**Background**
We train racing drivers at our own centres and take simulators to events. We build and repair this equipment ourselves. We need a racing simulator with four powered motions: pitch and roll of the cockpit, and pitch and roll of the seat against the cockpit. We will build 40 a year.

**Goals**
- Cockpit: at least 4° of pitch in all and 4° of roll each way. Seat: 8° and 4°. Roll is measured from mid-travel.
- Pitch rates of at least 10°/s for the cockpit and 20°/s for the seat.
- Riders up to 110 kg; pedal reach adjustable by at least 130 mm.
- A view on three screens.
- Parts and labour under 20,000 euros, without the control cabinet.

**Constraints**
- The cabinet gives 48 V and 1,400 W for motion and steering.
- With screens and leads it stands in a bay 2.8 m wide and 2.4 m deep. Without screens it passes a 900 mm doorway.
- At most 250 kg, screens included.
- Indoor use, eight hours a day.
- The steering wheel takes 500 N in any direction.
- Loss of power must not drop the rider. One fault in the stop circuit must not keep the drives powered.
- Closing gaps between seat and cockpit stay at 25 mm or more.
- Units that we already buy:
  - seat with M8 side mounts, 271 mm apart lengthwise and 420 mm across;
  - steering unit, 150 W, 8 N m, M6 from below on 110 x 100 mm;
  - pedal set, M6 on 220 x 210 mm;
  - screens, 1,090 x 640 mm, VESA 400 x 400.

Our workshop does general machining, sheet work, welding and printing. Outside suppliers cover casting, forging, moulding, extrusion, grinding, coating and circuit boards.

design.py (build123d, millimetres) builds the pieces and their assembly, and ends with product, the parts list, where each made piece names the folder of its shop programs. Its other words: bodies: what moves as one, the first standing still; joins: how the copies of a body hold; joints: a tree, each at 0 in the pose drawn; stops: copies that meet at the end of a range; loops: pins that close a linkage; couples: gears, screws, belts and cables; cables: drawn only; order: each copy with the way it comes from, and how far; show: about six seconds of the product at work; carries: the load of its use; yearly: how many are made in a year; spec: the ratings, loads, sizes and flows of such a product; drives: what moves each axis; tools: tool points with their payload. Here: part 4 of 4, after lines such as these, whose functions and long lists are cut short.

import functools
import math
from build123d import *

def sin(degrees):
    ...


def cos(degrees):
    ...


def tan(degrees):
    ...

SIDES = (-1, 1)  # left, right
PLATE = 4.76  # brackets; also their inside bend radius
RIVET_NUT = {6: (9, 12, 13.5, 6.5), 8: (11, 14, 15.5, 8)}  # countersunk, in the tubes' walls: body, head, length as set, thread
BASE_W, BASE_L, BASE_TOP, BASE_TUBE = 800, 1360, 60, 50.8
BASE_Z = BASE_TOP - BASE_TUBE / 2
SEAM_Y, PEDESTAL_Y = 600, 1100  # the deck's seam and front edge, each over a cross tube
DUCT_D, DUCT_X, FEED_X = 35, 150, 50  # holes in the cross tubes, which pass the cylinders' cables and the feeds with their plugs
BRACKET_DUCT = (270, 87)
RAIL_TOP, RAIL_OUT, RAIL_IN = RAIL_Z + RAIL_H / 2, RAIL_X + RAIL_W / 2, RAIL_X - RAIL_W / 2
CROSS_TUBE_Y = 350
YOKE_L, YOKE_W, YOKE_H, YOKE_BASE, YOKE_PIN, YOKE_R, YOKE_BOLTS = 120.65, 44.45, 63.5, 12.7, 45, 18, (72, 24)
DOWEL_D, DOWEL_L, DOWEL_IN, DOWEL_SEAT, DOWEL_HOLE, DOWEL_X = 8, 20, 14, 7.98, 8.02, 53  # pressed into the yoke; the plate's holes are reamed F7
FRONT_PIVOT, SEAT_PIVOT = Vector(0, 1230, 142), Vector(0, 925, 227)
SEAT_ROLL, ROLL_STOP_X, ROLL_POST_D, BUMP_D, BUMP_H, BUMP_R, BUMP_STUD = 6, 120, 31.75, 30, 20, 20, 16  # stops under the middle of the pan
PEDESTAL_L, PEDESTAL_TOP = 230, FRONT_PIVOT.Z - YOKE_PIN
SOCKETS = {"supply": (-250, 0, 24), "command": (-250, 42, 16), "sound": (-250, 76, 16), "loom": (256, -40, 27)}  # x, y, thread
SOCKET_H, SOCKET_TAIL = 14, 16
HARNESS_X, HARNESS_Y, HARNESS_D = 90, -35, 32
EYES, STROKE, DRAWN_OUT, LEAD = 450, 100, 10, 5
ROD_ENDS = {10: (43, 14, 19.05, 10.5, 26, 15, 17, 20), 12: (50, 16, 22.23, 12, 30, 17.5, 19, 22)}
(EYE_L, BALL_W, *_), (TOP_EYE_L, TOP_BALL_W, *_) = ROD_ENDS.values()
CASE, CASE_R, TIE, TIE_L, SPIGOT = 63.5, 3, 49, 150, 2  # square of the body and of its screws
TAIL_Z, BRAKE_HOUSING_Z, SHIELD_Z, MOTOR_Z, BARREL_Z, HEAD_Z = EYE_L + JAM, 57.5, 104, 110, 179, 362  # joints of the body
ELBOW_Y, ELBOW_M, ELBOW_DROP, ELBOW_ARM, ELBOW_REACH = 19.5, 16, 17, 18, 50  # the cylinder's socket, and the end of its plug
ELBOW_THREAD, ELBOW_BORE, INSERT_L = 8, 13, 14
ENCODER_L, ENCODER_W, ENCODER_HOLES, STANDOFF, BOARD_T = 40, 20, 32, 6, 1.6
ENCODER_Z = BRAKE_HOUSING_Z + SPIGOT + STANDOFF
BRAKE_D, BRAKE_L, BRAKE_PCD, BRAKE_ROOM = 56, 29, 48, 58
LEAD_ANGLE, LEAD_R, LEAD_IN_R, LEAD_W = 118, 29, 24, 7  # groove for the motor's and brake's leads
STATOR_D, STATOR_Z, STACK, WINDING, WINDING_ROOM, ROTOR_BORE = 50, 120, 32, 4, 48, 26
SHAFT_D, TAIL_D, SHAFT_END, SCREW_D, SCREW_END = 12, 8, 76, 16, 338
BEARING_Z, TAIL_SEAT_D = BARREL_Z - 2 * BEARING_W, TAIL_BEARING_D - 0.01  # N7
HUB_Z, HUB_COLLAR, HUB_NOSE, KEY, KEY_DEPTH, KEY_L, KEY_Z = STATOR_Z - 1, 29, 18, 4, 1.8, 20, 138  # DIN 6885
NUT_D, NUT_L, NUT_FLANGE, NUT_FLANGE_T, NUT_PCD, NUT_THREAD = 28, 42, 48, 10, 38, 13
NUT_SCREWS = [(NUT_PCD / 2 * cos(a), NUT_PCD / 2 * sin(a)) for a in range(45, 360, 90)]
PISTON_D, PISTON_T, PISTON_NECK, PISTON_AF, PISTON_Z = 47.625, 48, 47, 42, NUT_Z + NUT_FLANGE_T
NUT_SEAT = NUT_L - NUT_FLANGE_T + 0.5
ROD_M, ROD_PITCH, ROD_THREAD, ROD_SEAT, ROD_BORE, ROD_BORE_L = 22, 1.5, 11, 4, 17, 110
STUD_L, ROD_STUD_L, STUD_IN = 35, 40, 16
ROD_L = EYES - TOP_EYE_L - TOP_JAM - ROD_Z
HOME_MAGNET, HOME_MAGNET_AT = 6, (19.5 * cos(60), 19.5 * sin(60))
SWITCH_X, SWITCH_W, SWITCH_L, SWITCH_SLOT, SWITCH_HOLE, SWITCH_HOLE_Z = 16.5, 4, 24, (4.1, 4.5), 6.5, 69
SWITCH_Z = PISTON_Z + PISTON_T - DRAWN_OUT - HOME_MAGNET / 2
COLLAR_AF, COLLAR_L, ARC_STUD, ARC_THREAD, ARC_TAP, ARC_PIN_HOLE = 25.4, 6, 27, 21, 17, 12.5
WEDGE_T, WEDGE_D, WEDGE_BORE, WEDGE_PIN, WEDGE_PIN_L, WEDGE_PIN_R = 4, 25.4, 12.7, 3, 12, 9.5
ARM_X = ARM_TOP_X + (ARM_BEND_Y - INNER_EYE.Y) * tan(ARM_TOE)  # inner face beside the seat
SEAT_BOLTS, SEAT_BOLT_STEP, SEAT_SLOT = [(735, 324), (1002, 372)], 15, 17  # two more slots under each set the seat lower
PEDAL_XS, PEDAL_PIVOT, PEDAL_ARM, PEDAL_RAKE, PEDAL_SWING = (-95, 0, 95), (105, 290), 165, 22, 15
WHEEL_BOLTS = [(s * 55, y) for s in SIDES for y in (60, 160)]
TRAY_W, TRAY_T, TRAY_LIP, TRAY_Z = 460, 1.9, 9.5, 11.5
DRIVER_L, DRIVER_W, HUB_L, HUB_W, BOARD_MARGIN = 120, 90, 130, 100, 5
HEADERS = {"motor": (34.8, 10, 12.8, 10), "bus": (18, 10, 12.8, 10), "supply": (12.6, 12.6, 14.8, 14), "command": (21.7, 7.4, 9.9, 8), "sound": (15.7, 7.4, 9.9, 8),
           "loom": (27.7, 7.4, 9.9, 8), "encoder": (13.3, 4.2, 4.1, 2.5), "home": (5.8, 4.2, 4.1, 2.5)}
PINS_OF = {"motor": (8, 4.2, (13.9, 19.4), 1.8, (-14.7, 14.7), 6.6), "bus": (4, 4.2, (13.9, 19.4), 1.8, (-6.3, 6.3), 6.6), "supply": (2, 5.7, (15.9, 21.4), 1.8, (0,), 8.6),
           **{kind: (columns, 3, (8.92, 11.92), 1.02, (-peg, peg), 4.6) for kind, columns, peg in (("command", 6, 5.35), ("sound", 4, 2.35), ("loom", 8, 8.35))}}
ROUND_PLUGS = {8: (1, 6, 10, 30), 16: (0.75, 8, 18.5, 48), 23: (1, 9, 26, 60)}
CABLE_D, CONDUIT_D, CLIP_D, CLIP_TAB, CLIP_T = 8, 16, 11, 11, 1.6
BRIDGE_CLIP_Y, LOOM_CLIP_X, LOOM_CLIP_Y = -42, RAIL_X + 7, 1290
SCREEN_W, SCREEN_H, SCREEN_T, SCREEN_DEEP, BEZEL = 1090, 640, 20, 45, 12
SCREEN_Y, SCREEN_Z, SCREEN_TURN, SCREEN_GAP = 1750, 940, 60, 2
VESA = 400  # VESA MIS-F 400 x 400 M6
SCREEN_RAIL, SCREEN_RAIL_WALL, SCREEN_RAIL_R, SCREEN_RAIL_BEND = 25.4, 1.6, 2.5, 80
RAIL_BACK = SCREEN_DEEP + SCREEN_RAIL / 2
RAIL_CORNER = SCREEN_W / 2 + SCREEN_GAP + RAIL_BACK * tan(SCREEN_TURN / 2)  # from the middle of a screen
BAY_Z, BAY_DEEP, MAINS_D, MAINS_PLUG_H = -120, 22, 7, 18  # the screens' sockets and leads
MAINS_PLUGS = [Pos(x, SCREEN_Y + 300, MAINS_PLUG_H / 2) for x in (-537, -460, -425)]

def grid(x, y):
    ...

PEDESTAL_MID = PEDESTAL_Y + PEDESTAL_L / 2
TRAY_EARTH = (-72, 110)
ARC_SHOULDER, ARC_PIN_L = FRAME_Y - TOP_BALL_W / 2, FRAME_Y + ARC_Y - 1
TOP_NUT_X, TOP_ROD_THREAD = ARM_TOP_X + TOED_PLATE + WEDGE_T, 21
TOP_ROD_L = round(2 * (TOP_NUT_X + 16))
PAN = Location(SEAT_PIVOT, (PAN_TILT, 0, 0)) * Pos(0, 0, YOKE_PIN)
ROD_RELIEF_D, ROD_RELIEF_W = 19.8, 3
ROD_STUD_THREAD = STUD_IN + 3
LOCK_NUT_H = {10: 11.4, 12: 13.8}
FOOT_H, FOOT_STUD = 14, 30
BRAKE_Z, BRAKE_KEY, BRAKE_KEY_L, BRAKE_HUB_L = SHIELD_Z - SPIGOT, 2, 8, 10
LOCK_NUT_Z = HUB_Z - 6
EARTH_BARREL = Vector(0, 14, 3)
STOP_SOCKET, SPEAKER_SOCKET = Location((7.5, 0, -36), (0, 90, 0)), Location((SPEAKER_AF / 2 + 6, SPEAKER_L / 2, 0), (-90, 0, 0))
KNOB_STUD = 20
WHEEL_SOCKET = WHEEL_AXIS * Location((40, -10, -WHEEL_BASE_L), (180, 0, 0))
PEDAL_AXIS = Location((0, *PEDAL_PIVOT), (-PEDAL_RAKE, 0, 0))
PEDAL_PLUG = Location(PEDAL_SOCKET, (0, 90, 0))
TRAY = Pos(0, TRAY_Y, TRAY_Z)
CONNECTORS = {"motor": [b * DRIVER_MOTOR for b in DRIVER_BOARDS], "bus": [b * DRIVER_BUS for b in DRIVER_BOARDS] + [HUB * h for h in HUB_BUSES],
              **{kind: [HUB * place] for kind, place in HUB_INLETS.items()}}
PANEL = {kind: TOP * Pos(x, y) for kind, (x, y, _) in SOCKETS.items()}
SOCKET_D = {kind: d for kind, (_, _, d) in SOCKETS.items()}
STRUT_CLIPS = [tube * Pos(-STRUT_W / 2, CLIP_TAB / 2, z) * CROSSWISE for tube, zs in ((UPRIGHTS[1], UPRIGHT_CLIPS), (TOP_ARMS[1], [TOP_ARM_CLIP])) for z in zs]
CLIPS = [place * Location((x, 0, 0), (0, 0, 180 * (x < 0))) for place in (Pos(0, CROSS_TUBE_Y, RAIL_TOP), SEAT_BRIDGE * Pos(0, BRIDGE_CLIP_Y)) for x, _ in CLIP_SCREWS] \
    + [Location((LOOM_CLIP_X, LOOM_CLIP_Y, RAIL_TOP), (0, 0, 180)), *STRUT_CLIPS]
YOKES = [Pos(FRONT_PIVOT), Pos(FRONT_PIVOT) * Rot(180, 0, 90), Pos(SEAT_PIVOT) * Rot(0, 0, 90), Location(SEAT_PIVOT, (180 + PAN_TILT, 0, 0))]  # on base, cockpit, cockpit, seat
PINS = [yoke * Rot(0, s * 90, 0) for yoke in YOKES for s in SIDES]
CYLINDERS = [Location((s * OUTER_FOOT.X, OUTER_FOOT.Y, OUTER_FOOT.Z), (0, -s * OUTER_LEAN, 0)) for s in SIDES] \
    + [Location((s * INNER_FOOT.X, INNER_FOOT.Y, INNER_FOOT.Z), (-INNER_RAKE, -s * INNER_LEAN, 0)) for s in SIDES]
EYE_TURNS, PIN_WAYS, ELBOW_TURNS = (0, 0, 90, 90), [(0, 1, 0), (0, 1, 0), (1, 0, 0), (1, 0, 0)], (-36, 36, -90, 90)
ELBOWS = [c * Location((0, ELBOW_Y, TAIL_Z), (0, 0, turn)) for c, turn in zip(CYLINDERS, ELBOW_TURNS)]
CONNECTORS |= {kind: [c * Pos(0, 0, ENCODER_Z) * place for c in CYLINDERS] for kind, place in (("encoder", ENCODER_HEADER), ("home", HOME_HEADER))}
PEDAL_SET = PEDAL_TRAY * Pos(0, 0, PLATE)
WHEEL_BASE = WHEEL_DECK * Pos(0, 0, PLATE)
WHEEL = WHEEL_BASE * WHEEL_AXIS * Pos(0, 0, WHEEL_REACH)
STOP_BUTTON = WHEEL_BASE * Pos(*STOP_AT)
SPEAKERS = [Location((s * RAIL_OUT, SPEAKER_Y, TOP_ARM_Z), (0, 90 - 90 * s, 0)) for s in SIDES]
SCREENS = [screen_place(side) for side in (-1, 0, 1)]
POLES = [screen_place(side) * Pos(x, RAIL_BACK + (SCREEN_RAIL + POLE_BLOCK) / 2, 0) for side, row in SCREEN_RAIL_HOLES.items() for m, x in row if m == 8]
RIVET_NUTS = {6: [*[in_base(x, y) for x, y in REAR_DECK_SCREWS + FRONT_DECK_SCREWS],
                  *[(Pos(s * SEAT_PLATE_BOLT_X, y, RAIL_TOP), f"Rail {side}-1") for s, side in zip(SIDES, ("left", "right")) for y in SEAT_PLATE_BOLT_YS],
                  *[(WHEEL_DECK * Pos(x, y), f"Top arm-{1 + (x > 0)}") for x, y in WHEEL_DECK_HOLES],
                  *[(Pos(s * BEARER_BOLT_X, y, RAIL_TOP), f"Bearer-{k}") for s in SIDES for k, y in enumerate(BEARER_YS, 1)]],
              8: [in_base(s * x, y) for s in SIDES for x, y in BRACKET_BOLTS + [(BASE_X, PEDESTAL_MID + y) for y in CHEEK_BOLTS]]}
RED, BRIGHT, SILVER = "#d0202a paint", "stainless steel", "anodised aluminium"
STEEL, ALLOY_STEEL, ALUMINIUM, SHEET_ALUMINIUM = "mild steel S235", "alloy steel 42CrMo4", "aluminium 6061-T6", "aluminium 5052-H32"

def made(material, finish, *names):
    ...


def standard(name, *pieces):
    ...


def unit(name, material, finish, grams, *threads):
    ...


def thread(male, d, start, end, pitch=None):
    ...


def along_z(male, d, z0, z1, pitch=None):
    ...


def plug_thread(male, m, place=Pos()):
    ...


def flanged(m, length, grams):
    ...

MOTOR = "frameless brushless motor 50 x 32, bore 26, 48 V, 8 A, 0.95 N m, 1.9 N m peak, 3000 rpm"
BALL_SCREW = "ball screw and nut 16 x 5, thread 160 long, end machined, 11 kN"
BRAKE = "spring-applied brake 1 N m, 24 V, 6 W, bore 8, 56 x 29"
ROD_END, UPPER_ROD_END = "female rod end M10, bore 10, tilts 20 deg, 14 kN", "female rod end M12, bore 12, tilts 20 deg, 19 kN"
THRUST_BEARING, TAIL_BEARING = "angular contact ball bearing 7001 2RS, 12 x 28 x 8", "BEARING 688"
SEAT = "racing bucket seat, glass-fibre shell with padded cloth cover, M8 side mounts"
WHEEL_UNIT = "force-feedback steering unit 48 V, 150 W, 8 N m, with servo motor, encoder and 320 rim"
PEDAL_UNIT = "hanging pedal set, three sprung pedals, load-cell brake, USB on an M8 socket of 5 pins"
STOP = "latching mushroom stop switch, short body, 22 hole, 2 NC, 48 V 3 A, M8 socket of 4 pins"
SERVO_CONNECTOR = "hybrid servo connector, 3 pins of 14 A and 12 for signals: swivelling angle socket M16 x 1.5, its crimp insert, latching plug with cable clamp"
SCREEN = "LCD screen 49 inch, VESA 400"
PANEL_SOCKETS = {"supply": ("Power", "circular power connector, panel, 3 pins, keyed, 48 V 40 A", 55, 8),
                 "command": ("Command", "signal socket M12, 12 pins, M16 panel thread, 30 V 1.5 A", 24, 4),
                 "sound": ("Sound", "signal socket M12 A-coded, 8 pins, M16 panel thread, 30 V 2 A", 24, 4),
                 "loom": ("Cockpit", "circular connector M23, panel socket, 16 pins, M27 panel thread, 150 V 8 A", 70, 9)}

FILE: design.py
# Name, grams of the header and of the plug
PLUGS = {"motor": ("Mini-Fit Jr 2 x 8 right-angle header and latching plug, 9 A a pin", 6, 9), "bus": ("Mini-Fit Jr 2 x 4 right-angle header and latching plug, 9 A a pin", 3.1, 4.6),
         "supply": ("Mega-Fit 2 x 2 right-angle header and latching plug, 23 A a pin", 3.5, 6),
         **{kind: (f"Micro-Fit 2 x {PINS_OF[kind][0]} right-angle header and latching plug, 5 A a pin", *grams) for kind, grams in (("command", (2.2, 3)), ("sound", (1.5, 2)), ("loom", (2.9, 4)))},
         "encoder": ("JST GH 8-pin side-entry header and latching plug", 0.3, 0.3), "home": ("JST GH 2-pin side-entry header and latching plug", 0.1, 0.1)}

pieces = {
    **made(STEEL, RED, "Side tube", "Rear tube", "Front tube", "Deck tube", "Corner band", "Corner lid", "Foot tab", "Tray",
           "Post", "Post tip", "Pedestal", "Pedestal cheek", "Rail left", "Rail right", "Cross tube", "Upright", "Top arm", "Top bar", "Gusset",
           "Foot plate", "Cradle plate", "Bearer", "Pedal tray", "Wheel deck", "Seat plate left", "Seat plate right", "Cover", "Cover front"),
    **made("structural steel S355", RED, "Foot bracket left", "Foot bracket right", "Rear frame", "Frame doubler", "Bridge", "Seat pan", "Link plate", "Link bar",
           "Seat arm left", "Seat arm right"),
    **made(SHEET_ALUMINIUM, "aluminium", "Rear deck", "Front deck"),
    **made(SHEET_ALUMINIUM, SILVER, "Arc plate"),
    **made(ALUMINIUM, SILVER, "Yoke", "Tail plate", "Brake housing", "Motor housing", "Head", "Magnet holder", "Piston", "Roll post", "Pole block"),
    **made("aluminium 6063-T6", SILVER, "Barrel"),
    **made(ALLOY_STEEL, "nickel", "Top rod", "Cross rod", "Link rod", "Cone washer", "Short spacer", "Pin spacer", "Long spacer", "Top sleeve", "Arc pin", "Wedge washer"),  # bar as sold, quenched and tempered
    **made("stainless steel 304", BRIGHT, "Pole"),
    **made(ALLOY_STEEL, "blackened steel", "Retainer"),
    **made(STEEL, "black paint", "Screen rail"),
    **made("steel C45", "blackened steel", "End shield", "Rotor hub", "Pivot block"),
    **made("steel C45", "chrome", "Rod"),
    **made("acetal (POM)", "white plastic", "Guide ring"),
    **made("rubber NR", "black rubber", "Mat"),
    **made("rubber NBR", "black rubber", "Nut buffer", "Piston buffer"),
    **made("FR4", "green", "Encoder board", "Driver board", "Hub board"),
    **standard("ISO4762 M3x5", "Encoder screw"), **standard("ISO4762 M3x6", "Board screw"), **standard("ISO4762 M3x35", "Brake screw"), **standard("ISO4762 M4x6", "Earth screw"),
    **standard("ISO7380 M5x20", "Nut screw"), **standard("ISO4762 M6x8", "Pedal screw"), **standard("ISO4762 M6x14", "Wheel base screw"), **standard(f"ISO4762 M6x{TIE_L}", "Tie screw"),
    **standard("ISO4762 M10x16", "Yoke screw"), **standard("ISO7380 M4x10", "Retainer screw"), **standard("ISO7380 M4x6", "Clip screw"),
    **standard("ISO7380 M6x10", "Cover screw"), **standard("ISO7380 M6x16", "Deck screw"),
    **standard("ISO7380 M6x20", "Pedal tray screw", "Wheel deck screw", "Seat plate screw"), **standard("STANDOFF M3x8", "Tray standoff"), **standard("CLINCH M4", "Earth nut"),
    **standard("ISO7380 M6x30", "Head screw"), **standard("ISO4762 M6x12", "Screen screw"), **standard("ISO7380 M6x40", "Speaker screw"),
    **standard("ISO7380 M8x20", "Bracket screw", "Pedestal screw", "Seat screw"), **standard("ISO7380 M8x25", "Cradle screw", "Pan screw"),
    **standard("ISO4762 M8x10", "Rail screw"), **standard("ISO4762 M8x20", "Roll post screw"), **standard(f"MAGNET {HOME_MAGNET}x{HOME_MAGNET}", "Piston magnet"),
    **standard("ISO4026 M8x10", "Pole set screw"), **standard(f"ISO4026 M10x{STUD_L}", "Stud"), **standard(f"ISO4026 M12x{ROD_STUD_L}", "Rod stud"),
    **standard("ISO4035 M10", "Foot nut", "Jam nut"), **standard("ISO4035 M12", "Rod jam nut"), **standard("ISO4035 M12x1", "Shaft nut"), **standard("ISO7040 M8", "Cradle nut", "Pan nut"),
    "Arc bolt": flanged(8, 20, 18), "Cross rod bolt": flanged(10, 20, 30), "Link bolt": flanged(10, 25, 33), "Arm bolt": flanged(10, 30, 35),
    **{name: unit(f"hexagon bolt M10 x {length}, plain shank, ISO 4014, 10.9", "alloy steel", "zinc steel", grams, along_z(True, 10, -length, 26 - length))
       for name, length, grams in (("Outer foot bolt", 50, 40), ("Inner foot bolt", 55, 43))},
    **{name: unit(f"all-metal flange lock nut M{m}, DIN 6927, class 10", "alloy steel", "zinc steel", grams, along_z(False, m, 0, LOCK_NUT_H[m])) for name, m, grams in (("Lock nut", 10, 13), ("Pin nut", 12, 22))},
    "Yoke dowel": unit(f"hardened dowel pin {DOWEL_D} m6 x {DOWEL_L}, ISO 8734", "bearing steel", "bright steel", 7.9),
    "Wedge pin": unit(f"slotted spring pin {WEDGE_PIN} x {WEDGE_PIN_L}, ISO 8752", "stainless spring steel 301", BRIGHT, 0.4),
    "Cradle washer": unit("large washer M8, ISO 7093", "zinc steel", "zinc steel", 6.2),
    "Roll buffer": unit(f"domed bump stop {BUMP_D} x {BUMP_H}, stud M8 x {BUMP_STUD}, 90 Shore A", "polyurethane rubber", "black rubber", 22, along_z(True, 8, -BUMP_STUD, 0)),
    "Home switch": unit("reed switch for a 4 mm cylinder slot, normally open, 30 V 0.1 A", "pa6", "black plastic", 0.6),
    **standard(TAIL_BEARING, "Tail bearing inner", "Tail bearing outer"),
    "Thrust bearing inner": unit(THRUST_BEARING, "bearing steel", "bright steel", 8),
    "Thrust bearing outer": unit(THRUST_BEARING, "bearing steel", "bright steel", 14),
    "Levelling foot": unit("machine foot with hexagon, stud M10 with hexagon socket, pad 30 across, 1500 N", "zinc steel", "black plastic", 32, along_z(True, 10, FOOT_H, FOOT_H + FOOT_STUD)),
    "Encoder standoff": unit("hexagon standoff M3 x 6, male and female", "brass", "brass", 1.3, along_z(True, 3, -6, 0), along_z(False, 3, 1, STANDOFF)),
    **{name: unit(f"blind rivet nut M{m}, countersunk, sheet 1.5-4.5, steel", "zinc steel", "zinc steel", grams, along_z(False, m, RIVET_NUT[m][3] - RIVET_NUT[m][2], -RIVET_NUT[m][2]))
       for name, m, grams in (("Small rivet nut", 6, 3.6), ("Large rivet nut", 8, 5.4))},
    "Knob nut": unit("hexagon weld nut M8, DIN 929", STEEL, RED, 6, along_z(False, 8, 0, 6.5)),
    "Earth terminal": unit("earth lug, tinned, for M4 and 4 mm2", "copper", "tin", 1.4),
    **{f"{kind.capitalize()} {half}": unit(name, "pa6 with tinned contacts", "white plastic", weight) for kind, (name, *grams) in PLUGS.items() for half, weight in zip(("header", "plug"), grams)},
    "Duct sleeve": unit(f"rubber cable sleeve for a {DUCT_D} hole, 55 long", "rubber EPDM", "black rubber", 11),
    "Grommet": unit("rubber grommet for a 32 hole, 5 panel", "rubber EPDM", "black rubber", 2),
    "Lead sleeve": unit("silicone sleeve 8.5 x 0.8, cut 6 long", "silicone", "white rubber", 0.2),
    "Switch sleeve": unit("slit silicone sleeve 5.5 x 0.5, cut 5 long", "silicone", "white rubber", 0.1),
    "Cable clip": unit("nylon loop clamp for cable 8, M4", "pa6", "black plastic", 0.8),
    **{f"{piece} socket": unit(name, "zinc die casting", "nickel", grams, along_z(True, SOCKET_D[kind], -PLATE, SOCKET_H, 1.5)) for kind, (piece, name, grams, _) in PANEL_SOCKETS.items()},
    **{f"{piece} socket nut": unit(name, "brass", "nickel", grams, along_z(False, SOCKET_D[kind], -4, 0, 1.5)) for kind, (piece, name, _, grams) in PANEL_SOCKETS.items()},
    **{piece: unit(f"circular cable plug M{m}, {count} pins, with cable clamp", "pa6 with a brass ring and gilt contacts", "black plastic", grams, plug_thread(True, m))
       for piece, m, count, grams in (("Cockpit plug", 23, 16, 70), ("Wheel plug", 16, 12, 28), ("Pedal plug", 8, 5, 5), ("Stop plug", 8, 4, 5), ("Speaker plug", 8, 3, 5))},
    "Pivot bush": unit("flanged plain bush 12 x 14 x 12, flange 20, steel-backed bronze with PTFE", "steel", "grey steel", 4.9),
    "Pivot pin": unit("shoulder screw 12 x 30, M10, ISO 7379, 12.9", "alloy steel", "blackened steel", 50, along_z(True, 10, -16, 0)),
    "Rail plug": unit("ribbed tube end plug for tube 57 x 38", "LDPE", "black plastic", 9),
    "Pole plug": unit("rubber foot and end plug for round tube 38", "rubber EPDM", "black rubber", 22),
    "Knob": unit(f"clamping knob 38, stud M8 x {KNOB_STUD}", "aluminium", "chrome", 60, along_z(True, 8, -KNOB_STUD, 0)),
    "Pedal frame": unit(PEDAL_UNIT, "aluminium", "black paint", 4600, plug_thread(False, 8, PEDAL_PLUG)),
    "Pedal": unit(PEDAL_UNIT, "aluminium", SILVER, 420),
    "Wheel base": unit(WHEEL_UNIT, "aluminium", "black paint", 4400, plug_thread(False, 16, WHEEL_SOCKET), *[thread(False, 6, (x, y, 0), (x, y, 12)) for x, y in WHEEL_BOLTS]),
    "Steering wheel": unit(WHEEL_UNIT, "aluminium with leather grip", "#2b2826 plastic", 1700),
    "Stop button": unit(STOP, "pa6", "yellow plastic", 42, along_z(True, 22, -13, 0, 1.5), plug_thread(False, 8, STOP_SOCKET)),
    "Stop button head": unit(STOP, "pa6", "red plastic", 14),
    "Stop button nut": unit(STOP, "pa6", "grey plastic", 4, along_z(False, 22, -4, 0, 1.5)),
    "Speaker": unit("satellite loudspeaker 96 mm, 20 W, M6 mount, M8 socket of 3 pins", "ABS", "black plastic", 450, thread(False, 6, (0, 0, 0), (12, 0, 0)), plug_thread(False, 8, SPEAKER_SOCKET)),
    "Seat shell": unit(SEAT, "glass-fibre laminate", "black plastic", 4800, *[thread(False, 8, (s * ARM_X, y, z), (s * (ARM_X - 20), y, z)) for s in SIDES for y, z in SEAT_BOLTS]),
    "Seat cover": unit(SEAT, "upholstery", "#c82430 fabric", 1700),
    "Stator": unit(MOTOR, "laminated silicon steel, copper windings", "copper", 235),
    "Rotor": unit(MOTOR, "steel ring with neodymium magnets", "nickel", 92),
    "Rotor key": unit("parallel key DIN 6885 A 4 x 4 x 20", "steel", "bright steel", 2.4),
    "Brake key": unit("parallel key DIN 6885 A 2 x 2 x 8", "steel", "bright steel", 0.2),
    "Brake": unit(BRAKE, "mild steel S235", "zinc steel", 305),
    "Brake disc": unit(BRAKE, "steel hub, aluminium disc with linings", "black linings", 25),
    "Encoder magnet": unit("encoder magnet 6 x 2.5, magnetised across", "neodymium", "nickel", 0.5),
    "Ball screw": unit(BALL_SCREW, "bearing steel", "bright steel", 300, along_z(True, SHAFT_D, LOCK_NUT_Z - 0.5, HUB_Z + 2, 1)),
    "Ball nut": unit(BALL_SCREW, "bearing steel", "grey steel", 190),
    "Rod bush": unit("flanged plain bush 25 x 28 x 16.5, flange 35, plastic", "filled pa6 with solid lubricant", "dark grey plastic", 3.7),
    "Wiper": unit("rod seal 25 x 33 x 5, polyurethane", "polyurethane rubber", "blue rubber", 2),
    "Cylinder socket": unit(SERVO_CONNECTOR, "zinc die casting", "nickel", 27, along_z(True, ELBOW_M, 0, ELBOW_THREAD, 1.5)),
    "Socket insert": unit(SERVO_CONNECTOR, "pa6 with gilt contacts", "black plastic", 3),
    "Cylinder plug": unit(SERVO_CONNECTOR, "pa6 with gilt contacts", "black plastic", 18),
    "Rod end": unit(ROD_END, "zinc steel", "zinc steel", 55, along_z(False, 10, -EYE_L, 20 - EYE_L)),
    "Rod end ball": unit(ROD_END, "bearing steel", "chrome", 17),
    "Upper rod end": unit(UPPER_ROD_END, "zinc steel", "zinc steel", 84, along_z(False, 12, -TOP_EYE_L, ROD_ENDS[12][-1] - TOP_EYE_L)),
    "Upper rod end ball": unit(UPPER_ROD_END, "bearing steel", "chrome", 26),
    "Screen": unit(SCREEN, "ABS", "black plastic", 8500, *[thread(False, 6, (x, SCREEN_DEEP, z), (x, SCREEN_DEEP - 14, z)) for x, z in grid(VESA, VESA)]),
    "Mains plug": unit("moulded mains plug with earth, 125 V 7 A", "PVC", "black plastic", 20),
    "Screen glass": unit(SCREEN, "glass", "#0c2a52 plastic", 3200),
}
pieces["Cockpit socket"]["threads"].append(plug_thread(False, 23, Pos(0, 0, SOCKET_H)))
pieces["Rod"]["threads"] = [along_z(True, ROD_M, -ROD_THREAD, -ROD_RELIEF_W, ROD_PITCH), along_z(False, 12, ROD_L - ROD_STUD_THREAD, ROD_L)]
pieces["Piston"]["threads"] = [along_z(False, ROD_M, NUT_SEAT, PISTON_T - ROD_SEAT, ROD_PITCH), *[thread(False, 5, (x, y, 0), (x, y, NUT_THREAD)) for x, y in NUT_SCREWS]]
pieces["Arc pin"]["threads"] = [along_z(True, 12, -ARC_STUD, ARC_THREAD - ARC_STUD), along_z(False, 8, ARC_PIN_L - ARC_TAP, ARC_PIN_L)]
pieces["Top rod"]["threads"] = [along_z(True, 12, s * TOP_ROD_L / 2, s * (TOP_ROD_L / 2 - TOP_ROD_THREAD)) for s in SIDES]


def some(name, *numbers):
    return [f"{name}-{n}" for n in numbers]


def lot(name, count, k=1):
    """The k-th run of count copies."""
    return some(name, *range((k - 1) * count + 1, k * count + 1))


def each(k, *names):
    return [f"{name}-{k}" for name in names]


def rivet_nuts(*tubes):
    """Each rivet nut in the tubes whose names begin so, with its tube."""
    return {f"{size} rivet nut-{k}": tube for size, m in (("Small", 6), ("Large", 8)) for k, (_, tube) in enumerate(RIVET_NUTS[m], 1) if tube.startswith(tubes)}


AXES = ("left outer", "right outer", "left inner", "right inner")
PEDALS = ("clutch", "brake", "throttle")
COCKPIT_FRAME = ["Rail left-1", "Rail right-1", "Cross tube-1", "Rear frame-1", "Top bar-1", *(c for n in ("Frame doubler", "Bridge", "Upright", "Top arm", "Gusset", "Foot plate") for c in lot(n, 2))]
HEADERS_ON = {**{f"Driver board-{k}": each(k, "Motor header", "Bus header") for k in range(1, 5)}, **{f"Encoder board-{k}": each(k, "Encoder header", "Home header") for k in range(1, 5)},
              "Hub board-1": [*each(1, "Supply header", "Command header", "Sound header", "Loom header"), *lot("Bus header", 4, 2)]}

# The screens' stand is free on the floor and the mat lies loose; they are listed with the base
bodies = {
    "base": ["Side tube-1"],
    "front cross": ["Pivot block-1", *lot("Pivot pin", 4)],
    "cockpit": [*COCKPIT_FRAME, *some("Yoke", 2, 3), *(c for k in (2, 3) for c in lot("Yoke screw", 4, k) + lot("Pivot bush", 2, k) + lot("Yoke dowel", 2, k)),
                *each(1, "Pedal tray", "Pedal frame", "Pedal plug", "Wheel deck", "Wheel base", "Wheel plug", "Stop button", "Stop button head", "Stop button nut", "Stop plug",
                      "Seat plate left", "Seat plate right", "Cross rod", "Link rod", "Arc plate"),
                *(c for n in ("Rail plug", "Cradle plate", "Bearer", "Cradle screw", "Cradle nut", "Knob", "Knob nut", "Speaker", "Speaker plug", "Speaker screw", "Link plate", "Link bar", "Cross rod bolt",
                              "Short spacer", "Cone washer", "Inner foot bolt", "Arc pin", "Pin nut", "Pin spacer", "Arc bolt", "Upper rod end ball", "Roll post", "Roll buffer", "Roll post screw") for c in lot(n, 2)),
                *(c for n in ("Cradle washer", "Pedal tray screw", "Pedal screw", "Wheel deck screw", "Wheel base screw", "Link bolt") for c in lot(n, 4)),
                *rivet_nuts("Rail", "Top arm", "Bearer"), *lot("Seat plate screw", 12), *lot("Cable clip", len(CLIPS)), *lot("Clip screw", len(CLIPS)), *some("Rod end ball", 3, 4)],
    "seat cross": ["Pivot block-2", *lot("Pivot pin", 4, 2)],
    "seat": [*each(1, "Seat pan", "Seat arm left", "Seat arm right", "Top rod", "Top sleeve", "Seat shell", "Seat cover"), "Yoke-4", *lot("Yoke screw", 4, 4), *lot("Pivot bush", 2, 4), *lot("Yoke dowel", 2, 4),
             "Cross rod-2", *lot("Pan screw", 4), *lot("Pan nut", 4), *lot("Seat screw", 4), *lot("Long spacer", 2), *lot("Wedge washer", 8), *lot("Wedge pin", 8), *lot("Arm bolt", 2),
             *some("Pin nut", 3, 4), *some("Upper rod end ball", 3, 4)],
    "wheel": ["Steering wheel-1"],
    **{f"{name} pedal": [f"Pedal-{k}"] for k, name in enumerate(PEDALS, 1)},
}

# Welds are MIG fillets and butts, made before coating; those on top of the base are dressed flush.
# The arc pins' nuts take 90 N m, the top rod's 70, the link bolts 65, the other M10 bolts 45 and the retainers' screws 1. Every thread without a lock nut or jam nut
# is set with threadlocker, the shaft nuts, rods and pivot pins too; only the knobs, the feet, the connectors and the screws that set the rider's reach are left dry.
joins = [
    *[[f"Side tube-{k}", tube, "weld"] for k in (1, 2) for tube in lot("Deck tube", 2)],
    *[[f"{piece}-{k}", tube, "weld"] for k, tubes in enumerate((("Side tube-2", "Front tube-1"), ("Side tube-1", "Front tube-1"), ("Side tube-1", "Rear tube-1"), ("Side tube-2", "Rear tube-1")), 1)
      for tube in tubes for piece in ("Corner band", "Corner lid", "Foot tab")],
    *[["Tray-1", tube, "weld"] for tube in lot("Deck tube", 2)],
    *[[foot, "Mat-1", "rests"] for foot in lot("Levelling foot", 4)],
    *[join for k, side in enumerate(("left", "right"), 1) for join in (
        [f"Post-{k}", f"Foot bracket {side}-1", "weld"], [f"Post tip-{k}", f"Post-{k}", "weld"], [f"Pedestal cheek-{k}", "Pedestal-1", "weld"],
        *[[piece, f"Rail {side}-1", "weld"] for piece in ("Rear frame-1", "Cross tube-1", "Bridge-1", "Bridge-2", f"Upright-{k}", f"Foot plate-{k}")],
        [f"Foot plate-{k}", f"Upright-{k}", "weld"], [f"Top arm-{k}", f"Upright-{k}", "weld"], ["Top bar-1", f"Top arm-{k}", "weld"],
        [f"Gusset-{k}", f"Top arm-{k}", "weld"], [f"Gusset-{k}", f"Upright-{k}", "weld"], *[[bearer, f"Cradle plate-{k}", "weld"] for bearer in lot("Bearer", 2)],
        [f"Frame doubler-{k}", "Rear frame-1", "weld"], *[[bar, f"Link plate-{k}", "weld"] for bar in lot("Link bar", 2)],
        *[[pin, f"Seat arm {side}-1", "press"] for pin in lot("Wedge pin", 2, k) + lot("Wedge pin", 2, k + 2)], [f"Knob nut-{k}", f"Foot plate-{k}", "weld"], [f"Rail plug-{k}", f"Rail {side}-1", "press"])],
    *[[*pair, "crimp"] for pair in rivet_nuts("").items()],
    *[[copy, "Tray-1", "press"] for copy in ("Earth nut-1", *lot("Tray standoff", 20))],
    *[[copy, f"Yoke-{k}", "press"] for k in range(1, 5) for copy in lot("Pivot bush", 2, k) + lot("Yoke dowel", 2, k)],
    *[[cap, f"Pole-{k}", "press"] for k in range(1, 5) for cap in lot("Pole plug", 2, k)],
    *[[f"Duct sleeve-{k}", f"Deck tube-{1 + (k > 2)}", "press"] for k in range(1, 7)],
    *[[*pair, "press"] for pair in zip(lot("Grommet", 4), ("Foot bracket left-1", "Foot bracket right-1", "Pedestal-1", "Pedestal-1"))],
    *[[socket, board, "solder"] for board, sockets in HEADERS_ON.items() for socket in sockets],
]

X, Y, Z = Vector(1, 0, 0), Vector(0, 1, 0), Vector(0, 0, 1)


def point(place, x=0, y=0, z=0):
    return [round(v, 3) for v in (place * Pos(x, y, z)).position]


def way(place, direction):
    return [round(v, 6) for v in (place * Pos(direction)).position - place.position]


# The seat rolls until its pan meets a buffer, at about 33 of difference between the inner cylinders; the controller stops it at 25.
# The pedals are held by their own springs, inside the unit.
joints = [
    {"name": "cockpit pitch", "type": "hinge", "on": "base", "moves": "front cross", "at": list(FRONT_PIVOT), "axis": [-1, 0, 0], "range": [-0.4, 4.3]},
    {"name": "cockpit roll", "type": "hinge", "on": "front cross", "moves": "cockpit", "at": list(FRONT_PIVOT), "axis": [0, 1, 0], "range": [-9, 9]},
    {"name": "seat roll", "type": "hinge", "on": "cockpit", "moves": "seat cross", "at": list(SEAT_PIVOT), "axis": [0, 1, 0], "range": [-SEAT_ROLL, SEAT_ROLL]},
    {"name": "seat pitch", "type": "hinge", "on": "seat cross", "moves": "seat", "at": list(SEAT_PIVOT), "axis": [-1, 0, 0], "range": [-1, 9]},
    {"name": "steering", "type": "hinge", "on": "cockpit", "moves": "wheel", "at": point(WHEEL), "axis": way(WHEEL, -Z), "range": [-450, 450]},
    *[{"name": name, "type": "hinge", "on": "cockpit", "moves": f"{name} pedal", "at": point(PEDAL_SET * PEDAL_AXIS, x), "axis": [1, 0, 0], "range": [0, PEDAL_SWING],
       "holds_by": [f"Pedal-{k}", "Pedal frame-1"]} for k, (name, x) in enumerate(zip(PEDALS, PEDAL_XS), 1)],
]
stops = [{"joint": "seat roll", "at": s * SEAT_ROLL, "between": ["Seat pan-1", f"Roll buffer-{k}"]} for k, s in enumerate(SIDES, 1)]
loops, couples = [], []
drives = [{"joint": "steering", "by": ["Wheel base-1", "Steering wheel-1"], "rated": 5, "peak": 8, "speed": 1500}]

# A pair runs its whole stroke together. The controller keeps the outer two within 50 of each other and the inner two within 25, which limits the roll.
# It counts turns through a stop, when the encoders stay live. After a power cut it lowers each pair together, slowly, until each cylinder's home switch closes.
for k, (name, c) in enumerate(zip(AXES, CYLINDERS), 1):
    under, over = ("base", "cockpit") if k < 3 else ("cockpit", "seat")
    bodies[f"{name} case"] = [*each(k, "Tail plate", "Brake housing", "End shield", "Motor housing", "Barrel", "Head", "Stator", "Retainer", "Tail bearing outer", "Brake", "Encoder board", "Encoder header", "Encoder plug",
                                    "Home header", "Home plug", "Home switch", "Switch sleeve", "Nut buffer", "Lead sleeve", "Rod bush", "Wiper", "Cover", "Cover front", "Cylinder socket", "Socket insert", "Cylinder plug",
                                    "Stud", "Jam nut", "Rod end"), *some("Thrust bearing outer", k, k + 4),
                              *lot("Tie screw", 4, k), *lot("Retainer screw", 4, k), *lot("Head screw", 4, k), *lot("Brake screw", 3, k), *lot("Cover screw", 6, k),
                              *lot("Encoder standoff", 2, k), *lot("Encoder screw", 2, k)]
    bodies[f"{name} rod"] = [*each(k, "Ball nut", "Piston", "Guide ring", "Piston magnet", "Piston buffer", "Rod", "Rod stud", "Rod jam nut", "Upper rod end"), *lot("Nut screw", 4, k)]
    bodies[f"{name} rotor"] = [*each(k, "Ball screw", "Rotor", "Rotor hub", "Rotor key", "Shaft nut", "Tail bearing inner", "Brake disc", "Brake key", "Magnet holder", "Encoder magnet"),
                               *some("Thrust bearing inner", k, k + 4)]
    joints += [{"name": f"{name} foot", "type": "ball", "on": under, "moves": f"{name} case", "at": point(c), "axis": way(c, Z), "range": [-20, 20]},
               {"name": name, "type": "slide", "on": f"{name} case", "moves": f"{name} rod", "at": point(c, z=HEAD_Z), "axis": way(c, Z), "range": [-DRAWN_OUT, STROKE - DRAWN_OUT]},
               {"name": f"{name} motor", "type": "hinge", "on": f"{name} case", "moves": f"{name} rotor", "at": point(c, z=BEARING_Z), "axis": way(c, Z)}]
    loops.append({"type": "ball", "between": [f"{name} rod", over], "at": point(c, z=EYES), "axis": list(PIN_WAYS[k - 1])})
    couples.append({"follows": f"{name} motor", "drive": name, "ratio": -360 / LEAD, "between": each(k, "Ball screw", "Ball nut"), "unit": True})
    # 0.95 N m on a lead of 5 at 90 % gives 1070 N; 3000 rpm gives 250 mm/s
    drives.append({"joint": name, "by": each(k, "Stator", "Rotor"), "rated": 1000, "peak": 2000, "speed": 250, "brake": True})
    joins += [[*each(k, a, b), how] for a, b, how in (("Cover", "Cover front", "weld"), ("Stator", "Motor housing", "glue"), ("Rotor", "Rotor hub", "glue"), ("Nut buffer", "Motor housing", "glue"),
                                                      ("Piston buffer", "Piston", "glue"), ("Piston magnet", "Piston", "glue"), ("Home switch", "Barrel", "glue"), ("Lead sleeve", "End shield", "glue"),
                                                      ("Switch sleeve", "Brake housing", "glue"), ("Magnet holder", "Ball screw", "glue"), ("Encoder magnet", "Magnet holder", "glue"), ("Rod bush", "Head", "press"),
                                                      ("Wiper", "Head", "press"), ("Tail bearing outer", "End shield", "press"), ("Tail bearing inner", "Ball screw", "press"))]  # the last is a push fit that lets the shaft grow


def put(copies, direction=None, travel=60):
    copies = [copies] if isinstance(copies, str) else copies
    return {"put": copies} if direction is None else {"put": copies, "from": list(direction), "travel": travel}


def group(name, steps, direction=None, travel=60):
    """Built aside, then put in as one."""
    return [{"group": name, "steps": steps}, put(f"@{name}", direction, travel)]


def pair(copies, travel=60, way_out=X):
    """The first half of the copies comes from the left, the second from the right."""
    half = len(copies) // 2
    return [put(copies[:half], -way_out, travel), put(copies[half:], way_out, travel)]


def fit_board(board, headers_from, direction):
    return group(board.lower(), [put(board), put(HEADERS_ON[board], headers_from)], direction)


def cylinder_steps(k):
    c = CYLINDERS[k - 1]
    up, down, side, rear = (Vector(way(c, v)) for v in (Z, -Z, X, -Y))
    one = lambda name, direction=None, travel=60: put(f"{name}-{k}", direction, travel)
    key = lambda name: {"put": [f"{name}-{k}"], "path": [list(side * 4), list(down * 90)]}
    return [
        one("Motor housing"),
        *[put(each(n, "Thrust bearing inner", "Thrust bearing outer"), down, 90) for n in (k, k + 4)],
        one("Retainer", down, 70), put(lot("Retainer screw", 4, k), down, 80), one("Stator", down), one("Nut buffer", up),
        *group(f"screw {k}", [put(each(k, "Ball screw", "Ball nut")), *group(f"piston {k}", [one("Piston"), one("Guide ring", down), one("Piston magnet", up)], up, 140),
                              put(lot("Nut screw", 4, k), down, 180), one("Rod", up, 120), one("Piston buffer", up, 160)], up, 130),
        key("Rotor key"),
        *group(f"rotor {k}", [one("Rotor hub"), one("Rotor", down)], down, 100),
        one("Shaft nut", down),
        *group(f"shield {k}", [one("End shield"), one("Lead sleeve", up), put(each(k, "Tail bearing inner", "Tail bearing outer"), up)], down),
        key("Brake key"), put(each(k, "Brake", "Brake disc"), down), put(lot("Brake screw", 3, k), down),
        *group(f"magnet {k}", [one("Magnet holder"), one("Encoder magnet", down)], down),
        one("Barrel", up, 240), one("Brake housing", down),
        # The leads of motor and brake come out of the open case with their insert on, and so does the home switch's plug; their slack is coiled as the tail goes on
        *group(f"tail {k}", [one("Tail plate"), one("Cylinder socket", down), put(lot("Encoder standoff", 2, k), up), *fit_board(f"Encoder board-{k}", down, up), put(lot("Encoder screw", 2, k), up),
                             one("Socket insert", up), put(each(k, "Encoder plug", "Home plug"), -rear)], down),
        put(lot("Tie screw", 4, k), down, 160), put(each(k, "Home switch", "Switch sleeve"), -rear),
        *group(f"head {k}", [one("Head"), one("Rod bush", down), one("Wiper", up)], up, 70),
        *group(f"cover {k}", [one("Cover"), one("Cover front", up, 330)], up, 350),
        put(lot("Head screw", 4, k), up), put(lot("Cover screw", 6, k), rear),
        one("Stud", down), one("Jam nut", down), put(each(k, "Rod end", "Rod end ball"), down),
        one("Rod stud", up), one("Rod jam nut", up), put(each(k, "Upper rod end", "Upper rod end ball"), up),
    ]

def yoke_steps(k):
    out = Vector(way(YOKES[k - 1], Z))
    return [put(f"Yoke-{k}"), put(lot("Yoke dowel", 2, k), -out), *[{"put": [f"Pivot bush-{n}"], "path": [list(Vector(way(PINS[n - 1], -Z)) * 20), list(out * 50)]} for n in (2 * k - 1, 2 * k)]]


def bolt_yoke(k):
    out = Vector(way(YOKES[k - 1], Z))
    return [*group(f"yoke {k}", yoke_steps(k), out), put(lot("Yoke screw", 4, k), -out)]


def pins(k):
    """The last pair goes in under the seat's pan, and is brought there from the front."""
    return [{"put": [f"Pivot pin-{n}"], "path": [list(Vector(way(PINS[n - 1], Z)) * 60), [0, 250, 0], [0, 0, 200]]} if k == 4 else put(f"Pivot pin-{n}", way(PINS[n - 1], Z), 110)
            for n in (2 * k - 1, 2 * k)]


def seat_arm(k, side):
    """An arm with its four wedge washers pinned on."""
    out = X * SIDES[k - 1]
    return group(f"arm {side}", [put(f"Seat arm {side}-1"), put(some("Wedge washer", 2 * k - 1, 2 * k + 3), -out), put(some("Wedge washer", 2 * k, 2 * k + 4), out),
                                 put(lot("Wedge pin", 2, k) + lot("Wedge pin", 2, k + 2), out)], out)


def plug_in(k):
    return {"put": [f"Cylinder plug-{k}"], "path": [list(Vector(way(ELBOWS[k - 1], Y)) * 12), *([[-SIDES[k - 1] * 200, 0, -10], [0, -150, 0]] if k < 3 else [[0, -100, 0], [0, 0, 600]])]}


PAN_UP = Vector(way(PAN, Z))
# The rear feet are locked before the decks go on; the front two level the base, through the pedestal's windows. The earth terminal lies on a masked spot.
# Every lead goes in with its plugs on: a cylinder's by its round plug, a panel socket's by its flat one; the loom lies in open clips.
order = [
    put("Mat-1"),
    *group("base frame", [
        put("Side tube-1"), put(lot("Deck tube", 2), Z), put("Side tube-2", X), put("Tray-1", Z), put(["Rear tube-1", "Front tube-1"], Z),
        put(lot("Foot tab", 4), Z), put(lot("Corner band", 4), Z), put(lot("Corner lid", 4), Z),
        put(list(rivet_nuts("Side tube", "Rear tube")), Z), put(["Earth nut-1", *lot("Tray standoff", 20)], -Z), put(lot("Levelling foot", 4), -Z), put(lot("Foot nut", 4), Z)], Z),
    *[step for board in (*lot("Driver board", 4), "Hub board-1") for step in fit_board(board, Z, Z)], put(lot("Board screw", 20), Z),
    put("Earth terminal-1", Z), put("Earth screw-1", Z), put(lot("Duct sleeve", 2), -Y), put(some("Duct sleeve", 3, 4, 5, 6), Y),
    *[step for k, side in enumerate(("left", "right"), 1) for step in group(f"post {k}", [put(f"Foot bracket {side}-1"), put(f"Post-{k}", Z), put(f"Post tip-{k}", Z)], Z)],
    put(lot("Bracket screw", 8), Z),
    *group("pedestal", [
        put("Pedestal-1"), *pair(lot("Pedestal cheek", 2)), put([f"{piece} socket-1" for piece, *_ in PANEL_SOCKETS.values()], -Z), put([f"{piece} socket nut-1" for piece, *_ in PANEL_SOCKETS.values()], Z),
        *bolt_yoke(1), put("Pivot block-1", Z), *pins(1)], Z),
    put(lot("Pedestal screw", 4), Z), put(lot("Grommet", 4), Z),
    *[{"put": [f"{kind.capitalize()} plug-{k}"], "path": [list(Vector(way(p, Y)) * 12), [0, 0, 60]]} for kind in ("motor", "bus", *SOCKETS) for k, p in enumerate(CONNECTORS[kind], 1)],
    put(["Rear deck-1", "Front deck-1"], Z), put(lot("Deck screw", 12), Z),
    *group("cockpit", [
        *group("cockpit frame", [
            put("Rail left-1"), put(["Cross tube-1", *lot("Bridge", 2)], X), put("Rail right-1", X), put("Rear frame-1", -Y), put(lot("Frame doubler", 2), Y), put(lot("Upright", 2), Z), put(lot("Top arm", 2), Z),
            put("Top bar-1", Z), *pair(lot("Gusset", 2)), *pair(lot("Foot plate", 2)), *pair(lot("Knob nut", 2), 60, -X),
            put(list(rivet_nuts("Rail", "Top arm")), Z), put(lot("Rail plug", 2), Y, 140)]),
        put(lot("Cable clip", 5), Z), put(lot("Clip screw", 5), Z), put(some("Cable clip", 6, 7, 8), -X), put(some("Clip screw", 6, 7, 8), -X),
        put(lot("Arc pin", 2), -Y), put(lot("Pin nut", 2), Y), *bolt_yoke(2), *bolt_yoke(3), put("Pivot block-2", Z), *pins(3),
        *group("seat plates", [
            *group("link frame", [put("Link plate-1"), put([*lot("Link bar", 2), "Link rod-1"], X, 80), put("Link plate-2", X, 80)]),
            put("Seat plate left-1", -X), put("Cross rod-1", X), put("Seat plate right-1", X), *pair(lot("Link bolt", 4)), *pair(lot("Cross rod bolt", 2))], Z),
        put(lot("Seat plate screw", 12), Z),
        # The top rod carries its sleeves, both inner cylinders and both arms before a nut goes on
        *group("seat cradle", [
            put("Top rod-1"), put("Top sleeve-1", X, 320), *group("cylinder 3", cylinder_steps(3), -X, 140), *group("cylinder 4", cylinder_steps(4), X, 140), *pair(lot("Long spacer", 2), 90),
            *seat_arm(1, "left"), put("Cross rod-2", X), put("Arm bolt-1", -X), *seat_arm(2, "right"), put("Arm bolt-2", X), *pair(some("Pin nut", 3, 4)),
            *group("pan", [put("Seat pan-1"), *bolt_yoke(4)], -PAN_UP), put(lot("Pan screw", 4), -PAN_UP), put(lot("Pan nut", 4), PAN_UP)], PAN_UP, 100),
        *pins(4), put(lot("Short spacer", 2), -Y), *pair(lot("Cone washer", 2)), *pair(lot("Inner foot bolt", 2), 70), plug_in(3), plug_in(4),
        *[step for k in (1, 2) for step in ({"group": f"roll stop {k}", "steps": [put(f"Roll post-{k}"), put(f"Roll buffer-{k}", Z)]}, {"put": [f"@roll stop {k}"], "path": [[0, 180, 0], [0, 0, 200]]})],
        put(lot("Roll post screw", 2), -Z)], Z, 120),
    *pins(2), put("Cockpit plug-1", Z),
    *[step for k in (1, 2) for step in (put(f"Cone washer-{2 * k + 2}", -Y), *group(f"cylinder {k}", cylinder_steps(k), -Y, 120),
                                        put(f"Cone washer-{2 * k + 1}", -Y), put(f"Outer foot bolt-{k}", -Y), put(f"Pin spacer-{k}", -Y))],
    put("Arc plate-1", -Y), put(lot("Arc bolt", 2), -Y),
    *[{"put": [f"Lock nut-{k}"], "path": [[0, 24, 0], [-s * 200, 0, 0], [0, -100, 0]]} for k, s in enumerate(SIDES, 1)], plug_in(1), plug_in(2),
    put(["Seat shell-1", "Seat cover-1"], Z, 900), *pair(lot("Seat screw", 4)),
    *group("pedal cradle", [
        put("Cradle plate-1"), put(lot("Bearer", 2), X), put("Cradle plate-2", X), put(list(rivet_nuts("Bearer")), Z), put("Pedal tray-1", Z), put(lot("Pedal tray screw", 4), Z),
        put(["Pedal frame-1", *lot("Pedal", 3)], Z), put(lot("Pedal screw", 4), Z), put("Pedal plug-1", X, 20)], Y, 400),
    put(lot("Cradle washer", 4), Z, 80), *pair(lot("Cradle screw", 2)), *pair(lot("Knob", 2)),
    *[{"put": [f"Cradle nut-{k}"], "path": [[-s * 16, 0, 0], [0, 0, 100], [s * 300, 0, 0]]} for k, s in enumerate(SIDES, 1)],
    *group("wheel deck", [put("Wheel deck-1"), put(["Stop button-1", "Stop button head-1"], Z), put("Stop button nut-1", -Z), put("Stop plug-1", X)], Z), put(lot("Wheel deck screw", 4), Z),
    put(["Wheel base-1", "Steering wheel-1"], Z, 300), put(lot("Wheel base screw", 4), -Z), *pair(lot("Speaker", 2)), *pair(lot("Speaker screw", 2), 50, -X),
    put("Wheel plug-1", way(WHEEL_BASE * WHEEL_SOCKET, Z)), put(lot("Speaker plug", 2), Y),
    *group("screen stand", [
        put("Screen rail-1"),
        *[step for k, p in enumerate(POLES, 1) for step in group(f"pole {k}", [
            put(f"Pole-{k}"), put(f"Pole block-{2 * k - 1}", Z, 600), put(f"Pole block-{2 * k}", Z, 200), put(lot("Pole set screw", 2, k), way(p, Y)),
            put(f"Pole plug-{2 * k - 1}", -Z), put(f"Pole plug-{2 * k}", Z)], way(p, Y))],
        put("Screen rail-2", -Y),
        *[put(lot("Rail screw", 2, k), way(p, -Y)) for k, p in enumerate(POLES, 1)],
        *[step for k, s in enumerate(SCREENS, 1) for step in (put(each(k, "Screen", "Screen glass"), Z, 700), put(lot("Screen screw", 4, k), way(s, Y)))]], Y, 1200),
    put(lot("Mains plug", 3), Z),
]

# The cabinet, which is left out, feeds one rail of 48 V, 30 A with its clamp for braking energy. It enters at the power socket, goes to the hub and stays on through a stop.
# Hub: five fused branches, 10 A for each driver (6 A, 12 A peak) and 5 A for the steering unit (3 A), and a 24 V converter for the stop circuit.
# Stop circuit: two channels, one switching plus and one minus, each through one contact of the rider's button and one of the cabinet's safety relay to a force-guided relay.
# The two relays' contacts in series feed SAFE, 48 V 3 A; their break contacts tell the cabinet, which gives no restart unless both have dropped.
# Each driver: three half bridges for its motor (8 A, 16 A peak). Its gates' 12 V and its brake's 24 V 0.25 A are made from SAFE, and the brake's switch is gated by SAFE,
# so that a stop takes the torque off and closes the brake without the processor. The 5 V for encoder and home switch and the processor's 3.3 V come from the main rail.
# Each driver measures its supply current, and the controller holds the four together to 25 A, or 1200 W.
# One hybrid cable takes phases, brake, the encoder's two pairs (SSI, absolute in one turn) and the home switch's core to each cylinder. Commands come by RS-485 through the command socket.
# USB and sound come through the sound socket, and go with the steering unit's supply, its torque-off line from SAFE and the stop channels through the cockpit socket into one loom.
# The pedals' branch of the loom goes to the steering unit. The screens' mains leads lie on the lower rail, go down by the left pole and plug into the cabinet, as does their video.


def run(body, radius, *corners, on=Pos()):
    """The points of a cable that follows the corners on one body, rounded by radius."""
    corners = [(on * Pos(*c)).position for c in corners]
    ways = [(b - a).normalized() for a, b in zip(corners, corners[1:])]
    spots = [(corners[0], ways[0])]
    for corner, before, after in zip(corners[1:], ways, ways[1:]):
        half = before.get_angle(after) / 2
        middle = corner + (after - before).normalized() * radius * (1 / cos(half) - 1)
        spots += [(corner - before * radius * tan(half), before), *[(middle, (before + after).normalized())] * (half > 25), (corner + after * radius * tan(half), after)]
    spots.append((corners[-1], ways[-1]))
    spots = [b for a, b in zip([None] + spots, spots) if a is None or (a[0] - b[0]).length > 0.05 * radius]
    return [[body, [round(v, 2) for v in p], [round(v, 4) for v in w]] for p, w in spots]


def cable(d, *runs, finish="black rubber"):
    return {"d": d, "finish": finish, "through": [spot for points in runs for spot in points]}


def behind_plug(kind, k, *lengths, aside=0):
    """Points on the line on which a cable leaves a plug."""
    _, high, _, length = HEADERS[kind]
    return [point(CONNECTORS[kind][k - 1], aside, length + more, high / 2) for more in lengths]


def under_socket(kind, z, dx=0, dy=0):
    x, y, _ = point(PANEL[kind], dx, dy)
    return [(x, y, PEDESTAL_TOP - SOCKET_TAIL), (x, y, z)]


def behind_round(place, m, *lengths):
    return [point(place, z=ROUND_PLUGS[m][3] + more) for more in lengths]


def in_clip(clip, *ys):
    return [point(clip, CLIP_TAB, y, CLIP_D / 2) for y in ys]


def polar(r, angle, z):
    return r * cos(angle), r * sin(angle), z


HARNESS_AT, FEED_Y, CLIP_Z = PEDESTAL_MID + HARNESS_Y, PEDESTAL_Y - BASE_TUBE, RAIL_TOP + CLIP_D / 2
BREAKOUT = (110, 1330, 640)  # where the loom fans out under the wheel deck
LOOM_X, LOOM_Y, _ = point(PANEL["loom"])
cables = [
    cable(10, run("base", 38, *under_socket("supply", BASE_Z, dy=3), (-FEED_X + 3, PEDESTAL_MID + 3, BASE_Z), (-FEED_X + 3, FEED_Y, BASE_Z), *behind_plug("supply", 1, 40, 0))),
    cable(3.4, run("base", 20, *under_socket("supply", BASE_Z, dy=-7), (-FEED_X - 6, PEDESTAL_MID - 14, BASE_Z), (-FEED_X - 6, FEED_Y, BASE_Z),
                   *(point(TRAY * Pos(*TRAY_EARTH, TRAY_T) * Pos(EARTH_BARREL), y=y) for y in (25, -3))), finish="green plastic"),
    *[cable(5, run("base", 25, *under_socket(kind, 20), (FEED_X - 6, PEDESTAL_MID + SOCKETS[kind][1], 20), *[(FEED_X - 6, y, BASE_Z + rise) for y in (HARNESS_AT - 20, FEED_Y)],
                   *behind_plug(kind, 1, 30, 0))) for kind, rise in (("command", -3), ("sound", 3))],
    *[cable(6, run("base", 26, *behind_plug("bus", k + 4, 0, DUCT_X - HUB_L / 2 - HEADERS["bus"][3]), *behind_plug("bus", k, 0))) for k in range(1, 5)],
    cable(CABLE_D, run("base", 30, *behind_plug("loom", 1, 0, 40), (FEED_X + 4, FEED_Y, BASE_Z), (FEED_X + 4, HARNESS_AT + 40, BASE_Z - 12), (LOOM_X - 70, HARNESS_AT + 40, BASE_Z - 12),
                       *under_socket("loom", BASE_Z)[::-1])),
    cable(CABLE_D, run("base", 0, *behind_round(PANEL["loom"] * Pos(0, 0, SOCKET_H), 23, 0, 30)),
          [["cockpit", [LOOM_X - 12, LOOM_Y - 50, 290], [-0.3, -1, 0]], ["cockpit", [LOOM_X - 45, LOOM_Y - 100, 255], [-0.3, 0, -1]]],
          run("cockpit", 40, (LOOM_CLIP_X - CLIP_TAB, LOOM_Y - 45, CLIP_Z + 2), *in_clip(CLIPS[4], 40, -45), (175, 1362, 262), *in_clip(STRUT_CLIPS[0], -60), *in_clip(STRUT_CLIPS[1], 70),
              *in_clip(STRUT_CLIPS[2], -45, 20), (BREAKOUT[0], BREAKOUT[1] + 30, BREAKOUT[2]), BREAKOUT)),
    cable(4, run("cockpit", 25, BREAKOUT, (BREAKOUT[0], 1290, BREAKOUT[2] + 6), *behind_round(STOP_BUTTON * STOP_SOCKET, 8, 40, 0))),
    cable(6, run("cockpit", 25, BREAKOUT, (BREAKOUT[0], 1290, BREAKOUT[2]), (40, 1290, BREAKOUT[2]), (40, 1490, BREAKOUT[2] - 5), *behind_round(WHEEL_BASE * WHEEL_SOCKET, 16, 30, 0))),
    *[cable(3, run("cockpit", 15, BREAKOUT, (BREAKOUT[0], 1305, BREAKOUT[2] - 4), (BREAKOUT[0] + s * 40, 1305, 622), (s * (x - 20), 1330, 600), (s * x, y, 600), *behind_round(p * SPEAKER_SOCKET, 8, 20, 0)))
      for s, p in zip(SIDES, SPEAKERS) for x, y, _ in behind_round(SPEAKERS[1] * SPEAKER_SOCKET, 8, 20)],
    # It hangs slack beside the pedals, for the whole of their reach
    cable(4, run("cockpit", 14, BREAKOUT, (BREAKOUT[0], 1305, BREAKOUT[2] - 2), (160, 1305, 624), (160, 1540, 615), (198, 1590, 560), (198, 1590, 290), (198, 1680, 290), (198, 1680, point(PEDAL_SET * PEDAL_PLUG)[2]),
                 *behind_round(PEDAL_SET * PEDAL_PLUG, 8, 20, 0))),
]
for side, offset, mains in zip((-1, 0, 1), (0, -5, 5), MAINS_PLUGS):
    x, y, lying = mains.position.X, RAIL_BACK + offset, (SCREEN_RAIL + MAINS_D - VESA) / 2
    bay = [point(SCREENS[side + 1], 0, *spot) for spot in ((SCREEN_DEEP - BAY_DEEP, BAY_Z), (y, BAY_Z), (y, lying))]
    rail = [point(SCREENS[1], *spot) for spot in [(side * RAIL_CORNER, y, lying)] * abs(side) + [(x, y, lying), (x, y + 56, lying), (x, y + 56, MAINS_PLUG_H / 2 - SCREEN_Z)]]
    cables.append(cable(MAINS_D, run("base", 26, *bay, *rail, point(mains))))
for k, (name, c, g, s) in enumerate(zip(AXES, CYLINDERS, ELBOWS, SIDES * 2), 1):
    case = f"{name} case"
    elbow = run(case, 0, *[(0, ELBOW_REACH + y, -ELBOW_DROP) for y in (0, 2)], on=g)[:1]
    if k < 3:
        cables.append(cable(CABLE_D, elbow, run("base", 34, (s * BRACKET_DUCT[0], BRACKET_DUCT[1], BASE_TOP), (s * BRACKET_DUCT[0], BRACKET_DUCT[1], 22),
                                                (s * DUCT_X, SEAM_Y - 100, BASE_Z), (s * DUCT_X, SEAM_Y + 45, BASE_Z), *behind_plug("motor", k, 15, 0))))
    else:
        loop = [*run(case, 56, *(point(g, 0, ELBOW_REACH + y, -ELBOW_DROP) for y in (0, 58)), (s * 38, 260, 332)),
                *run("cockpit", 60, (s * 62, 180, 252), (s * 82, 180, 188), (s * DUCT_X, 295, CLIP_Z), (s * DUCT_X, CROSS_TUBE_Y - 30, CLIP_Z))]
        bridge_z = SEAT_PIVOT.Z - YOKE_PIN + CLIP_D / 2
        cables += [cable(CONDUIT_D, loop, finish="black plastic"),
                   cable(CABLE_D, loop, run("cockpit", 80, *[(s * DUCT_X, y, z) for y, z in ((CROSS_TUBE_Y - 6, CLIP_Z), (420, CLIP_Z), (560, bridge_z), (1000, bridge_z))]),
                         [["cockpit", [s * 140, 1090, 150], [-s * 0.2, 1, -0.3]]],
                         run("base", 30, (s * (HARNESS_X + 5), HARNESS_AT - 2, PEDESTAL_TOP), (s * (HARNESS_X + 7), HARNESS_AT + 6, BASE_Z + 12), (s * DUCT_X, HARNESS_AT - 18, BASE_Z), (s * DUCT_X, FEED_Y, BASE_Z),
                             *behind_plug("motor", k, 12, 0)))]
    # The leads leave the socket's insert. Those of motor and brake go once round the tail, which lets it come off; the brake's pair and the encoder's cores are one cable each
    root = lambda x, y, z: [(x, ELBOW_Y + y, TAIL_Z + ELBOW_THREAD), (x, ELBOW_Y + y, z)]
    coil = lambda r, z: [polar(r, angle, z) for angle in range(50, -200, -40)]
    beside = lambda r, t, z: point(Rot(0, 0, LEAD_ANGLE), r, t, z)
    cables += [cable(1.6, run(case, 5, *root(2, t, 62), *coil(25.4 + t, 62), beside(19.6 + t, -t, 62), beside(29.8, -t, 62), beside(29.8, -t, 98), beside(23.6, -t, 106),
                              beside(23.6, -t, 111.5), beside(21.5, -t, STATOR_Z - WINDING), on=c), finish=f"{colour} plastic") for t, colour in ((-1.7, "red"), (0, "white"), (1.7, "black"))]
    cables += [cable(1.6, run(case, 5, *root(-1, 3.5, 65), *coil(26, 65), polar(24, 135, 65), polar(24, 135, BRAKE_Z - BRAKE_L), on=c), finish="blue plastic"),
               cable(2, run(case, 6.5, *(point(c, *spot) for spot in root(-3.6, -1, ENCODER_Z - HEADERS["encoder"][1] / 2)), *behind_plug("encoder", k, 0)), finish="grey plastic")]
    way_down = ((-2.5, SWITCH_Z - SWITCH_L / 2), (-2.5, BARREL_Z + 20), (0.95, BARREL_Z + 5), (0.95, SWITCH_HOLE_Z - 1), (-9, SWITCH_HOLE_Z - 1))
    cables += [cable(1, run(case, 4, *(point(c, SWITCH_X + t, CASE / 2 + y, z) for y, z in way_down), *behind_plug("home", k, 5, 0, aside=-t)), finish=f"{colour} plastic")
               for t, colour in ((-0.6, "brown"), (0.6, "blue"))]

product = {
    "name": "T3R four-motion driving simulator",
    "yearly": 40,
    "pieces": pieces,
    "bodies": bodies,
    "joins": joins,
    "joints": joints,
    "stops": stops,
    "loops": loops,
    "couples": couples,
    "drives": drives,
    "tools": [{"on": "Seat shell-1", "at": [0, 720, 520], "payload_kg": 110}],
    "carries": [{"on": ["Seat shell-1"], "newtons": 1100}],
    "cables": cables,
    "order": order,
    "show": [{"move": dict(zip((*AXES, "steering", "throttle", "brake"), values)), "seconds": seconds} for *values, seconds in (
        (40, 40, 30, 30, 0, 0, 0, 0.8), (5, 5, 5, 5, 0, 15, 0, 0.8), (85, 85, 70, 70, 0, 0, 15, 1.0), (20, 70, 28, 48, 110, 6, 0, 1.0),
        (70, 20, 48, 28, -110, 10, 0, 1.2), (42, 56, 36, 44, -20, 15, 0, 0.3), (56, 42, 44, 36, 15, 15, 0, 0.3), (0, 0, 0, 0, 0, 0, 0, 0.9))],
    "spec": {"grams": 214000, "volts": 48, "watts": 1400},
}
